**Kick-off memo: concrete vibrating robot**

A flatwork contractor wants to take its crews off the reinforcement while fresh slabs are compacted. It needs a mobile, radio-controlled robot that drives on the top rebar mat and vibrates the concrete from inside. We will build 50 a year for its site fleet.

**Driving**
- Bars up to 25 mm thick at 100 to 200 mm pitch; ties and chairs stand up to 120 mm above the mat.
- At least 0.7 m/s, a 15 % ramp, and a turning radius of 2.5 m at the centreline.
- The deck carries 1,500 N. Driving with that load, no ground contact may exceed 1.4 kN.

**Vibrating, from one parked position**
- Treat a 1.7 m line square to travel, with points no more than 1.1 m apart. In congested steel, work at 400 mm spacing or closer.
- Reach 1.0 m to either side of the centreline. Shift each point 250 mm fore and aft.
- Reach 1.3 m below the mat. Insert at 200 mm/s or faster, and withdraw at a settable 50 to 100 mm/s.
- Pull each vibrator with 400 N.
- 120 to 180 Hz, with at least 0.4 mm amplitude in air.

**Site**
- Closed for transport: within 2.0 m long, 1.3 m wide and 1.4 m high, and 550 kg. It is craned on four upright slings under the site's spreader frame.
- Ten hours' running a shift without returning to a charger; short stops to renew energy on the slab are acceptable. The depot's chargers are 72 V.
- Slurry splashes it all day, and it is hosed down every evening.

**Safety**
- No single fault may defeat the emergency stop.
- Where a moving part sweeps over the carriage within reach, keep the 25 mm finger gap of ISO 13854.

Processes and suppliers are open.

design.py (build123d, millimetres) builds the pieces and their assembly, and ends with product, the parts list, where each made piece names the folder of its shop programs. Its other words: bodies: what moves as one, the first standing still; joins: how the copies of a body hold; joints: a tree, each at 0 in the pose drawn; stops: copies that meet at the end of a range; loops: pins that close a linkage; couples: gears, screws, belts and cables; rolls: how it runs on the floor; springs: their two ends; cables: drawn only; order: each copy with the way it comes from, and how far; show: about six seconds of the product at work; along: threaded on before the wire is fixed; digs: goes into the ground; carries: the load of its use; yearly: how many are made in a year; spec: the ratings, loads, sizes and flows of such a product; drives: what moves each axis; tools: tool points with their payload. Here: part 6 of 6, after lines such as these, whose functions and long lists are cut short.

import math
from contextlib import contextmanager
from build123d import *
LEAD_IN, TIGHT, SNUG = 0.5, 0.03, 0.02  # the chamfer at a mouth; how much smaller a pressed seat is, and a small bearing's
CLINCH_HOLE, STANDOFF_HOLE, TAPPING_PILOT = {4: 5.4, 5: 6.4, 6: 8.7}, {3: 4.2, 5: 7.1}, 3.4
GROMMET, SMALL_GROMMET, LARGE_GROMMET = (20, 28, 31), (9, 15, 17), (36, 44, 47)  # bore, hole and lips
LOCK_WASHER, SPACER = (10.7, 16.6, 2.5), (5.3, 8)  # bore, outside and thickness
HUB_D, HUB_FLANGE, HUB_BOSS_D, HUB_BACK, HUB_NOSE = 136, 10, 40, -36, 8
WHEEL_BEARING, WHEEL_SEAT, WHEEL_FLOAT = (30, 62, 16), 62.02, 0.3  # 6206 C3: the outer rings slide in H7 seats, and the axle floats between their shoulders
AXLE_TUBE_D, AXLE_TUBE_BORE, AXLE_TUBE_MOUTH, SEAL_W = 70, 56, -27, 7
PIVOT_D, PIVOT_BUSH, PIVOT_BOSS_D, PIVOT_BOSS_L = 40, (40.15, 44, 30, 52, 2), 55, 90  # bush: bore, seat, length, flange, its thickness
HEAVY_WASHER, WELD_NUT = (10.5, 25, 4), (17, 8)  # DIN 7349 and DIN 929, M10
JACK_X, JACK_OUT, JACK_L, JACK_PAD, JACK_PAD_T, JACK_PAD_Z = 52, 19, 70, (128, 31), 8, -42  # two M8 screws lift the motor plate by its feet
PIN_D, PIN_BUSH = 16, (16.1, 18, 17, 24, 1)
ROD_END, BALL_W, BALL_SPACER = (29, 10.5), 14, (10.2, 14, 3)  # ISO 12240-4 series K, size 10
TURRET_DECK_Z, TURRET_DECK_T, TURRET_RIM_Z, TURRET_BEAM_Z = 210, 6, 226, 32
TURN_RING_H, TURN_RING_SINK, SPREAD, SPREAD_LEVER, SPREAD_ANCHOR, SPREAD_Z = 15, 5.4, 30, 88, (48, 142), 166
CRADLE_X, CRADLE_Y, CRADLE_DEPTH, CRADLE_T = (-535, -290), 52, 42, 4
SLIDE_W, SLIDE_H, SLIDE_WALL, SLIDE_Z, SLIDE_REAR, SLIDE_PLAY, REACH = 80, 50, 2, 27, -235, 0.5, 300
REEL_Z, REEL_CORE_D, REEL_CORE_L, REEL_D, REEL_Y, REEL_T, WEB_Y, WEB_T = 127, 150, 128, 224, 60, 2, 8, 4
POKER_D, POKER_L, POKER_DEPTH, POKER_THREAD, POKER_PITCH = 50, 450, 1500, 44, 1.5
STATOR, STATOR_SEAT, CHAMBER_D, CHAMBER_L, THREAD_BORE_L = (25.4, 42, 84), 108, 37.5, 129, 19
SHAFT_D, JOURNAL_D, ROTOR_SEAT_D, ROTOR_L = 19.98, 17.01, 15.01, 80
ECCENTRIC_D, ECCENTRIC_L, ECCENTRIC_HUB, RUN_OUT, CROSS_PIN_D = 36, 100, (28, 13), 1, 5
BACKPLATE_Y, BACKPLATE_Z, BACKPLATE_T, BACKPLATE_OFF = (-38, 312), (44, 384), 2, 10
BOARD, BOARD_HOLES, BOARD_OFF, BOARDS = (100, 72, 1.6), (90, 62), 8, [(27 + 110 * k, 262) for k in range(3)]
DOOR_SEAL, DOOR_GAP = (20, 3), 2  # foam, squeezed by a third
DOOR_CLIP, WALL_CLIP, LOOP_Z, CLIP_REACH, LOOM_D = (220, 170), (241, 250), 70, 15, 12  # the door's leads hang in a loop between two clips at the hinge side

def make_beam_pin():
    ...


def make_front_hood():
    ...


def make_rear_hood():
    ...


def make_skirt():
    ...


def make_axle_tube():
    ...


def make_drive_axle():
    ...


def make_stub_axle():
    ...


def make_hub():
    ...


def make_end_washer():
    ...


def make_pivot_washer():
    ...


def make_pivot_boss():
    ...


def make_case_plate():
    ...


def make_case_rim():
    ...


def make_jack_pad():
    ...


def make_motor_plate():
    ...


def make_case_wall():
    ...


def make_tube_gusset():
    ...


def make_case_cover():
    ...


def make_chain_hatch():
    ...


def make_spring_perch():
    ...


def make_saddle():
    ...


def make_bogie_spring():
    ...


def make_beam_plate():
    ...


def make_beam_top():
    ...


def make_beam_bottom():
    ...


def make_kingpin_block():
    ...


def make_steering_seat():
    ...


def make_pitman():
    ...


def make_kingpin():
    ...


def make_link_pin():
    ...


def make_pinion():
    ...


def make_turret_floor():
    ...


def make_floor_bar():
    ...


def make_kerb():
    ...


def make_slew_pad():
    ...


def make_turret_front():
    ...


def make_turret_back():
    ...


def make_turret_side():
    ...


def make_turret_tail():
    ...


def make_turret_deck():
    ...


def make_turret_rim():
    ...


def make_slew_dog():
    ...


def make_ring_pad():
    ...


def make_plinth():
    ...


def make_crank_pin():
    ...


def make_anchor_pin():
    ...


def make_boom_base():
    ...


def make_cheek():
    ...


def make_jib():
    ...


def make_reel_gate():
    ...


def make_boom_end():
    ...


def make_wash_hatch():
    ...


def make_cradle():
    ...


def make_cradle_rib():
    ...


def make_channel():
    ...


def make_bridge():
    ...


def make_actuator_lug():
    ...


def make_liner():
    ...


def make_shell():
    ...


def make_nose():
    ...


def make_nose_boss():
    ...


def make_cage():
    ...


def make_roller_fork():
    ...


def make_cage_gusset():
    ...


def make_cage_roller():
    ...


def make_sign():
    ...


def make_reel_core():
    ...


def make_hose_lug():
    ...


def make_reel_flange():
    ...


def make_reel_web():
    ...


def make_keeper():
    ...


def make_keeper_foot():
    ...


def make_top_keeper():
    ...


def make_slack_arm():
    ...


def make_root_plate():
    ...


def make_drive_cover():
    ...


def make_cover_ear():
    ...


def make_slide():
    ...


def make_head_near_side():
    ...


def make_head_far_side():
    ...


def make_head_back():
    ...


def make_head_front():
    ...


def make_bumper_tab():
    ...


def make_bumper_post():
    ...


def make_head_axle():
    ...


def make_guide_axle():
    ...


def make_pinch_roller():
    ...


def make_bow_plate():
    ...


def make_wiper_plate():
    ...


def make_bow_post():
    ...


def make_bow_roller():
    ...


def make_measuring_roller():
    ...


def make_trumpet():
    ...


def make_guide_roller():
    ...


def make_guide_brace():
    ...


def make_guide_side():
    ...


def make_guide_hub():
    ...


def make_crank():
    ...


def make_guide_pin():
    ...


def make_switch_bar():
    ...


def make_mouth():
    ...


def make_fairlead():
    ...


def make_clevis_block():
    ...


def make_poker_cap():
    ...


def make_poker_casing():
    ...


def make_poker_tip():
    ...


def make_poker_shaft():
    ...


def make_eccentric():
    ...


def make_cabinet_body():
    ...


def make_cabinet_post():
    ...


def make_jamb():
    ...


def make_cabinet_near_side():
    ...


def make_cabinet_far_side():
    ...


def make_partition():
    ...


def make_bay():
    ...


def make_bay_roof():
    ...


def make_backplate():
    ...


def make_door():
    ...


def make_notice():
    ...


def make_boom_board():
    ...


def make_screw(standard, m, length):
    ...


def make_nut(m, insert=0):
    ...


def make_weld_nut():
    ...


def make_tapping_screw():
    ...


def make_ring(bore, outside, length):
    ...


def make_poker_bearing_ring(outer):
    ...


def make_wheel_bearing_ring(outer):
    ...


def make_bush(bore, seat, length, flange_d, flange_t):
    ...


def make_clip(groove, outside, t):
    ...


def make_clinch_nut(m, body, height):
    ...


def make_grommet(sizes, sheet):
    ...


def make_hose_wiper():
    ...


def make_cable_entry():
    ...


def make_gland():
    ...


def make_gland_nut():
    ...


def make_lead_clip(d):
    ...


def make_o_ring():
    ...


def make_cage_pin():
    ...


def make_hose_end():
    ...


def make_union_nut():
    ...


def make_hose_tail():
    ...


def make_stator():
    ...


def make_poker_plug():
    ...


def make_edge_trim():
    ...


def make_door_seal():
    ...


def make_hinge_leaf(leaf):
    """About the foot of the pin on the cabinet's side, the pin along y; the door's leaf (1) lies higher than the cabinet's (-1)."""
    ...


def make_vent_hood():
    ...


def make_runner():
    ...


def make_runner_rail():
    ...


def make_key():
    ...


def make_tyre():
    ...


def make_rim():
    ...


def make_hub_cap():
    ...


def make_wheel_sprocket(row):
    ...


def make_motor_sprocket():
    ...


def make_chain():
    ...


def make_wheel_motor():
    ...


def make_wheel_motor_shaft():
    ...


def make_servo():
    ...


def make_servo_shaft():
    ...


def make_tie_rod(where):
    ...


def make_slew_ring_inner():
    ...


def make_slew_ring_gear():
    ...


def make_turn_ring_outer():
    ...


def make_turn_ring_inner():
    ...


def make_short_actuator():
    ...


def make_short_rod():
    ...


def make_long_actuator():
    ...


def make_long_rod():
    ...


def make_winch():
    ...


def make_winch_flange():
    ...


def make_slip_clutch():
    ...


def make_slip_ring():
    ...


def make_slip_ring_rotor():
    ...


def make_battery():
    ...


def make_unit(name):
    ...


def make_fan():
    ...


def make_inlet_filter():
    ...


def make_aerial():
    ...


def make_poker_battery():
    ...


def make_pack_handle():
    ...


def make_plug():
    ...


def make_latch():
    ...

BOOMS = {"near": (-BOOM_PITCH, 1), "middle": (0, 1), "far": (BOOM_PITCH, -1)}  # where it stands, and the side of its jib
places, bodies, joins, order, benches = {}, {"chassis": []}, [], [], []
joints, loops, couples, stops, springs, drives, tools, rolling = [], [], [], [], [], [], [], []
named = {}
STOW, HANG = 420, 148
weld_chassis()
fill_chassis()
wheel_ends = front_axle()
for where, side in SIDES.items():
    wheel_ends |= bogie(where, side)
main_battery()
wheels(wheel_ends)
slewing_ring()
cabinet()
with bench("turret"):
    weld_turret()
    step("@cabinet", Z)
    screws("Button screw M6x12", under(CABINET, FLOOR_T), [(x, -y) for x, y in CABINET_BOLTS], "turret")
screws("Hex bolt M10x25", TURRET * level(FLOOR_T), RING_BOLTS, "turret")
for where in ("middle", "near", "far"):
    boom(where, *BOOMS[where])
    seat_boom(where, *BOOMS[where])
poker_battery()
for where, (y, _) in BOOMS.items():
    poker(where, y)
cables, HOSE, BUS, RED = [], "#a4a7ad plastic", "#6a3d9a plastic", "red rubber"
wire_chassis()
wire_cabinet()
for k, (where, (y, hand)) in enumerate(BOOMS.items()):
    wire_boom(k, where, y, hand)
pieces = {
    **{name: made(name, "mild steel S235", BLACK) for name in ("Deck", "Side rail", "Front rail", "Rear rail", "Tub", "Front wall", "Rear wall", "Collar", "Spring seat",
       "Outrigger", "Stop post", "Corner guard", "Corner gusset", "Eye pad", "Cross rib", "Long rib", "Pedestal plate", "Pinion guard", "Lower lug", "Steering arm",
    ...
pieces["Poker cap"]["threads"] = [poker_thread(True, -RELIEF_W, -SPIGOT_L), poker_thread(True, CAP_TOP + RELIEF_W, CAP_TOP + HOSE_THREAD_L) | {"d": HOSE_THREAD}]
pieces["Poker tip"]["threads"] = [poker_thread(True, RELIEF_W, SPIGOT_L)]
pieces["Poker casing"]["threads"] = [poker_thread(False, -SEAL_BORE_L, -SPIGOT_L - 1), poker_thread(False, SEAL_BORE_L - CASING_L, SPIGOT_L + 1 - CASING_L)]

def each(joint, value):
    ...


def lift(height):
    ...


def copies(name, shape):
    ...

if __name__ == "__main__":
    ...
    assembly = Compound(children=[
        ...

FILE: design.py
        *copies("Wheel bearing inner ring", make_wheel_bearing_ring(False)),  # Wheel bearing inner ring
        *copies("Wheel bearing outer ring", make_wheel_bearing_ring(True)),  # Wheel bearing outer ring
        *copies("Stub axle", make_stub_axle()),  # Stub axle
        *copies("Lip seal", make_ring(HUB_BOSS_D, WHEEL_SEAT + TIGHT, SEAL_W)),  # Lip seal
        *copies("Key", make_key()),  # Key
        *copies("Hub", make_hub()),  # Hub
        *copies("End washer", make_end_washer()),  # End washer
        *copies("Lock washer", make_ring(*LOCK_WASHER)),  # Lock washer
        *copies("Hex bolt M10x25", make_screw("ISO4017", 10, 25)),  # Hex bolt M10x25
        *copies("Beam plate", make_beam_plate()),  # Beam plate
        *copies("Kingpin block", make_kingpin_block()),  # Kingpin block
        *copies("Beam top", make_beam_top()),  # Beam top
        *copies("Beam bottom", make_beam_bottom()),  # Beam bottom
        *copies("Pivot boss", make_pivot_boss()),  # Pivot boss
        *copies("Steering seat", make_steering_seat()),  # Steering seat
        *copies("Clinch nut M6", make_clinch_nut(6, 11, 4)),  # Clinch nut M6
        *copies("Pivot bush", make_bush(*PIVOT_BUSH)),  # Pivot bush
        *copies("Pitman", make_pitman()),  # Pitman
        *copies("Steering servo", make_servo()),  # Steering servo
        *copies("Steering servo shaft", make_servo_shaft()),  # Steering servo shaft
        *copies("Cap screw M8x35", make_screw("ISO4762", 8, 35)),  # Cap screw M8x35
        *copies("Cap screw M6x25", make_screw("ISO4762", 6, 25)),  # Cap screw M6x25
        *copies("Set screw M6x10", make_screw("ISO4026", 6, 10)),  # Set screw M6x10
        *copies("Pin bush", make_bush(*PIN_BUSH)),  # Pin bush
        *copies("Kingpin", make_kingpin()),  # Kingpin
        *copies("Clip 12", make_clip(12, 23, 1.3)),  # Clip 12
        *copies("Tie rod", make_tie_rod("near")),  # Tie rod
        *copies("Far tie rod", make_tie_rod("far")),  # Far tie rod
        *copies("Ball spacer", make_ring(*BALL_SPACER)),  # Ball spacer
        *copies("Hex bolt M10x45", make_screw("ISO4017", 10, 45)),  # Hex bolt M10x45
        *copies("Hex bolt M10x70", make_screw("ISO4017", 10, 70)),  # Hex bolt M10x70
        *copies("Lock nut M10", make_nut(10, insert=3)),  # Lock nut M10
        *copies("Link pin", make_link_pin()),  # Link pin
        *copies("Clip 8", make_clip(8, 16, 1)),  # Clip 8
        *copies("Beam pin", make_beam_pin()),  # Beam pin
        *copies("Case plate", make_case_plate()),  # Case plate
        *copies("Axle tube", make_axle_tube()),  # Axle tube
        *copies("Weld nut M10", make_weld_nut()),  # Weld nut M10
        *copies("Spring perch", make_spring_perch()),  # Spring perch
        *copies("Case rim", make_case_rim()),  # Case rim
        *copies("Case wall", make_case_wall()),  # Case wall
        *copies("Tube gusset", make_tube_gusset()),  # Tube gusset
        *copies("Saddle", make_saddle()),  # Saddle
        *copies("Wheel motor", make_wheel_motor()),  # Wheel motor
        *copies("Wheel motor shaft", make_wheel_motor_shaft()),  # Wheel motor shaft
        *copies("Cap screw M8x20", make_screw("ISO4762", 8, 20)),  # Cap screw M8x20
        *copies("Motor sprocket", make_motor_sprocket()),  # Motor sprocket
        *copies("Drive axle", make_drive_axle()),  # Drive axle
        *copies("Wheel sprocket", make_wheel_sprocket(1)),  # Wheel sprocket
        *copies("Inner wheel sprocket", make_wheel_sprocket(-1)),  # Inner wheel sprocket
        *copies("Chain", make_chain()),  # Chain
        *copies("Jack pad", make_jack_pad()),  # Jack pad
        *copies("Motor plate", make_motor_plate()),  # Motor plate
        *copies("Heavy washer", make_ring(*HEAVY_WASHER)),  # Heavy washer
        *copies("Cap screw M10x20", make_screw("ISO4762", 10, 20)),  # Cap screw M10x20
        *copies("Hex bolt M8x70", make_screw("ISO4017", 8, JACK_L)),  # Hex bolt M8x70
        *copies("Nut M8", make_nut(8)),  # Nut M8
        *copies("Chain hatch", make_chain_hatch()),  # Chain hatch
        *copies("Case cover", make_case_cover()),  # Case cover
        *copies("Button screw M6x12", make_screw("ISO7380", 6, 12)),  # Button screw M6x12
        *copies("Pivot washer", make_pivot_washer()),  # Pivot washer
        *copies("Bogie spring", make_bogie_spring()),  # Bogie spring
        *copies("Skirt", make_skirt()),  # Skirt
        *copies("Tapping screw 4.2x9.5", make_tapping_screw()),  # Tapping screw 4.2x9.5
        *copies("Main battery", make_battery()),  # Main battery
        *copies("Tyre", make_tyre()),  # Tyre
        *copies("Rim", make_rim()),  # Rim
        *copies("Hub cap", make_hub_cap()),  # Hub cap
        *copies("Front hood", make_front_hood()),  # Front hood
        *copies("Rear hood", make_rear_hood()),  # Rear hood
        *copies("Pinion", make_pinion()),  # Pinion
        *copies("Slewing ring", make_slew_ring_inner()),  # Slewing ring
        *copies("Slewing ring gear", make_slew_ring_gear()),  # Slewing ring gear
        *copies("Cap screw M8x50", make_screw("ISO4762", 8, 50)),  # Cap screw M8x50
        *copies("Backplate", make_backplate()),  # Backplate
        *copies("Standoff M3", make_ring(3, STANDOFF_HOLE[3], BOARD_OFF)),  # Standoff M3
        *copies("Inverter", make_unit("Inverter")),  # Inverter
        *copies("Pack fuse", make_unit("Pack fuse")),  # Pack fuse
        *copies("Controller", make_unit("Controller")),  # Controller
        *copies("Safety relay", make_unit("Safety relay")),  # Safety relay
        *copies("Radio", make_unit("Radio")),  # Radio
        *copies("Boom board", make_boom_board()),  # Boom board
        *copies("Cap screw M3x6", make_screw("ISO4762", 3, 6)),  # Cap screw M3x6
        *copies("Door", make_door()),  # Door
        *copies("Touch screen", make_unit("Touch screen")),  # Touch screen
        *copies("Sounder", make_unit("Sounder")),  # Sounder
        *copies("Cabinet body", make_cabinet_body()),  # Cabinet body
        *copies("Partition", make_partition()),  # Partition
        *copies("Standoff M5", make_ring(5, STANDOFF_HOLE[5], BACKPLATE_OFF)),  # Standoff M5
        *copies("Bay", make_bay()),  # Bay
        *copies("Bay roof", make_bay_roof()),  # Bay roof
        *copies("Jamb", make_jamb()),  # Jamb
        *copies("Cabinet post", make_cabinet_post()),  # Cabinet post
        *copies("Clinch nut M4", make_clinch_nut(4, 7.9, 2)),  # Clinch nut M4
        *copies("Runner", make_runner()),  # Runner
        *copies("Runner rail", make_runner_rail()),  # Runner rail
        *copies("Cable entry", make_cable_entry()),  # Cable entry
        *copies("Gland", make_gland()),  # Gland
        *copies("Gland nut", make_gland_nut()),  # Gland nut
        *copies("Vent hood", make_vent_hood()),  # Vent hood
        *copies("Hinge", make_hinge_leaf(-1)),  # Hinge
        *copies("Hinge leaf", make_hinge_leaf(1)),  # Hinge leaf
        *copies("Cabinet near side", make_cabinet_near_side()),  # Cabinet near side
        *copies("Cabinet far side", make_cabinet_far_side()),  # Cabinet far side
        *copies("Fan", make_fan()),  # Fan
        *copies("Inlet filter", make_inlet_filter()),  # Inlet filter
        *copies("Aerial", make_aerial()),  # Aerial
        *copies("Door seal", make_door_seal()),  # Door seal
        *copies("Door spacer", make_ring(*SPACER, DOOR_GAP)),  # Door spacer
        *copies("Turret floor", make_turret_floor()),  # Turret floor
        *copies("Slew pad", make_slew_pad()),  # Slew pad
        *copies("Floor bar", make_floor_bar()),  # Floor bar
        *copies("Kerb", make_kerb()),  # Kerb
        *copies("Slew dog", make_slew_dog()),  # Slew dog
        *copies("Turret back", make_turret_back()),  # Turret back
        *copies("Turret side", make_turret_side()),  # Turret side
        *copies("Turret front", make_turret_front()),  # Turret front
        *copies("Turret deck", make_turret_deck()),  # Turret deck
        *copies("Anchor pin", make_anchor_pin()),  # Anchor pin
        *copies("Ring pad", make_ring_pad()),  # Ring pad
        *copies("Turret rim", make_turret_rim()),  # Turret rim
        *copies("Turret tail", make_turret_tail()),  # Turret tail
        *copies("Deck grommet", make_grommet(LARGE_GROMMET, TURRET_DECK_T)),  # Deck grommet
        *copies("Edge trim", make_edge_trim()),  # Edge trim
        *copies("Guide hub", make_guide_hub()),  # Guide hub
        *copies("Crank", make_crank()),  # Crank
        *copies("Guide side", make_guide_side()),  # Guide side
        *copies("Switch bar", make_switch_bar()),  # Switch bar
        *copies("Guide brace", make_guide_brace()),  # Guide brace
        *copies("Mouth", make_mouth()),  # Mouth
        *copies("Fairlead", make_fairlead()),  # Fairlead
        *copies("Button screw M4x12", make_screw("ISO7380", 4, 12)),  # Button screw M4x12
        *copies("Home switch", make_unit("Home switch")),  # Home switch
        *copies("Guide axle", make_guide_axle()),  # Guide axle
        *copies("Guide roller", make_guide_roller()),  # Guide roller
        *copies("Short actuator", make_short_actuator()),  # Short actuator
        *copies("Short rod", make_short_rod()),  # Short rod
        *copies("Clevis block", make_clevis_block()),  # Clevis block
        *copies("Dowel 10x40", make_ring(0, 10, 40)),  # Dowel 10x40
        *copies("Head back", make_head_back()),  # Head back
        *copies("Slide", make_slide()),  # Slide
        *copies("Actuator lug", make_actuator_lug()),  # Actuator lug
        *copies("Head near side", make_head_near_side()),  # Head near side
        *copies("Head far side", make_head_far_side()),  # Head far side
        *copies("Head front", make_head_front()),  # Head front
        *copies("Bumper tab", make_bumper_tab()),  # Bumper tab
        *copies("Bumper post", make_bumper_post()),  # Bumper post
        *copies("Head axle", make_head_axle()),  # Head axle
        *copies("Pinch roller", make_pinch_roller()),  # Pinch roller
        *copies("Trumpet", make_trumpet()),  # Trumpet
        *copies("Button screw M4x10", make_screw("ISO7380", 4, 10)),  # Button screw M4x10
        *copies("Bow plate", make_bow_plate()),  # Bow plate
        *copies("Wiper plate", make_wiper_plate()),  # Wiper plate
        *copies("Bow post", make_bow_post()),  # Bow post
        *copies("Bow roller", make_bow_roller()),  # Bow roller
        *copies("Measuring roller", make_measuring_roller()),  # Measuring roller
        *copies("Set screw M5x6", make_screw("ISO4026", 5, 6)),  # Set screw M5x6
        *copies("Splitter", make_unit("Splitter")),  # Splitter
        *copies("Guide pin", make_guide_pin()),  # Guide pin
        *copies("Reel core", make_reel_core()),  # Reel core
        *copies("Reel web", make_reel_web()),  # Reel web
        *copies("Reel flange", make_reel_flange()),  # Reel flange
        *copies("Hose lug", make_hose_lug()),  # Hose lug
        *copies("Hose end", make_hose_end()),  # Hose end
        *copies("Union nut", make_union_nut()),  # Union nut
        *copies("Hose tail", make_hose_tail()),  # Hose tail
        *copies("Core grommet", make_grommet(SMALL_GROMMET, REEL_T)),  # Core grommet
        *copies("Shell", make_shell()),  # Shell
        *copies("Nose", make_nose()),  # Nose
        *copies("Nose boss", make_nose_boss()),  # Nose boss
        *copies("Hose wiper", make_hose_wiper()),  # Hose wiper
        *copies("Cage", make_cage()),  # Cage
        *copies("Cage gusset", make_cage_gusset()),  # Cage gusset
        *copies("Cage roller", make_cage_roller()),  # Cage roller
        *copies("Cage pin", make_cage_pin()),  # Cage pin
        *copies("Clip 5", make_clip(5, 11, 0.7)),  # Clip 5
        *copies("Roller fork", make_roller_fork()),  # Roller fork
        *copies("Boom lamp", make_unit("Boom lamp")),  # Boom lamp
        *copies("Boom base", make_boom_base()),  # Boom base
        *copies("Crank pin", make_crank_pin()),  # Crank pin
        *copies("Jib", make_jib()),  # Jib
        *copies("Cheek", make_cheek()),  # Cheek
        *copies("Reel gate", make_reel_gate()),  # Reel gate
        *copies("Keeper", make_keeper()),  # Keeper
        *copies("Keeper foot", make_keeper_foot()),  # Keeper foot
        *copies("Top keeper", make_top_keeper()),  # Top keeper
        *copies("Slack arm", make_slack_arm()),  # Slack arm
        *copies("Slack switch", make_unit("Slack switch")),  # Slack switch
        *copies("Boom end", make_boom_end()),  # Boom end
        *copies("Wash hatch", make_wash_hatch()),  # Wash hatch
        *copies("Cradle", make_cradle()),  # Cradle
        *copies("Cradle rib", make_cradle_rib()),  # Cradle rib
        *copies("Rib grommet", make_grommet(SMALL_GROMMET, CRADLE_T)),  # Rib grommet
        *copies("Channel", make_channel()),  # Channel
        *copies("Bridge", make_bridge()),  # Bridge
        *copies("Liner", make_liner()),  # Liner
        *copies("Button screw M5x16", make_screw("ISO7380", 5, 16)),  # Button screw M5x16
        *copies("Button screw M5x12", make_screw("ISO7380", 5, 12)),  # Button screw M5x12
        *copies("Lead clip", make_lead_clip(10)),  # Lead clip
        *copies("Loom clip", make_lead_clip(LOOM_D)),  # Loom clip
        *copies("Button screw M5x8", make_screw("ISO7380", 5, 8)),  # Button screw M5x8
        *copies("Winch", make_winch()),  # Winch
        *copies("Winch flange", make_winch_flange()),  # Winch flange
        *copies("Slip clutch", make_slip_clutch()),  # Slip clutch
        *copies("Cap screw M4x12", make_screw("ISO4762", 4, 12)),  # Cap screw M4x12
        *copies("Cap screw M6x16", make_screw("ISO4762", 6, 16)),  # Cap screw M6x16
        *copies("Slip ring", make_slip_ring()),  # Slip ring
        *copies("Slip ring rotor", make_slip_ring_rotor()),  # Slip ring rotor
        *copies("Root plate", make_root_plate()),  # Root plate
        *copies("Button screw M4x6", make_screw("ISO7380", 4, 6)),  # Button screw M4x6
        *copies("Long actuator", make_long_actuator()),  # Long actuator
        *copies("Long rod", make_long_rod()),  # Long rod
        *copies("Drive cover", make_drive_cover()),  # Drive cover
        *copies("Cover ear", make_cover_ear()),  # Cover ear
        *copies("Button screw M4x8", make_screw("ISO7380", 4, 8)),  # Button screw M4x8
        *copies("Plinth", make_plinth()),  # Plinth
        *copies("Cap screw M5x35", make_screw("ISO4762", 5, 35)),  # Cap screw M5x35
        *copies("Sign", make_sign()),  # Sign
        *copies("Turn ring", make_turn_ring_outer()),  # Turn ring
        *copies("Turn ring inner", make_turn_ring_inner()),  # Turn ring inner
        *copies("Cap screw M5x16", make_screw("ISO4762", 5, 16)),  # Cap screw M5x16
        *copies("Cap screw M5x20", make_screw("ISO4762", 5, 20)),  # Cap screw M5x20
        *copies("Poker battery", make_poker_battery()),  # Poker battery
        *copies("Pack handle", make_pack_handle()),  # Pack handle
        *copies("Notice", make_notice()),  # Notice
        *copies("Latch", make_latch()),  # Latch
        *copies("Plug", make_plug()),  # Plug
        *copies("Poker shaft", make_poker_shaft()),  # Poker shaft
        *copies("Eccentric", make_eccentric()),  # Eccentric
        *copies("Spring pin", make_ring(CROSS_PIN_D - 2, CROSS_PIN_D, ECCENTRIC_HUB[0])),  # Spring pin
        *copies("Poker casing", make_poker_casing()),  # Poker casing
        *copies("Poker bearing inner ring", make_poker_bearing_ring(False)),  # Poker bearing inner ring
        *copies("Poker bearing outer ring", make_poker_bearing_ring(True)),  # Poker bearing outer ring
        *copies("Stator", make_stator()),  # Stator
        *copies("Poker plug", make_poker_plug()),  # Poker plug
        *copies("Rotor", make_ring(ROTOR_SEAT_D - TIGHT, STATOR[0] - 0.6, ROTOR_L)),  # Rotor
        *copies("O-ring", make_o_ring()),  # O-ring
        *copies("Poker cap", make_poker_cap()),  # Poker cap
        *copies("Poker tip", make_poker_tip()),  # Poker tip
    ])

product = {
    "name": "Six-wheeled concrete vibrating robot",
    "yearly": 50,
    "pieces": pieces,
    "bodies": bodies,
    "joins": joins,
    "joints": joints,
    "stops": stops,
    "loops": loops,
    "couples": couples,
    "springs": springs,
    "drives": drives,
    "tools": tools,
    "rolls": {"along": [-1, 0, 0], "wheels": rolling, "driven_by": "near middle wheel"},  # all four bogie wheels drive
    "digs": [name for where in BOOMS for body in ("poker", "eccentric") for name in bodies[f"{where} {body}"]],
    "cables": cables,
    "order": order,
    "carries": [{"on": ["Deck-1"], "newtons": 1500}],
    "show": [
        {"move": lift(STOW), "seconds": 0.8},
        {"move": {"near motor shaft": 240, "far motor shaft": 240, "steer": 20}, "seconds": 1},
        {"move": {"steer": 0, "slew": 50, "near spread": SPREAD, "far spread": SPREAD, **each("reach", REACH), **lift(HANG)}, "seconds": 1.1},
        {"move": {**each("fold", 35), **lift(-POKER_DEPTH / 2)}, "seconds": 1},
        {"move": each("eccentric", 3600), "seconds": 0.6, "steady": True},
        {"move": {**each("fold", 0), **lift(HANG)}, "seconds": 0.9},
        {"move": {"slew": 0, "near spread": 0, "far spread": 0, **each("reach", 0), **lift(STOW)}, "seconds": 1},
    ],
    "spec": {"size": [None, 1180, None], "grams": 418000, "volts": 72, "run_hours": 10,
             "loads": [{"on": named["near", "bow pin"], "newtons": 400, "way": [0, 0, -1]}]},  # the pull on a hose
}
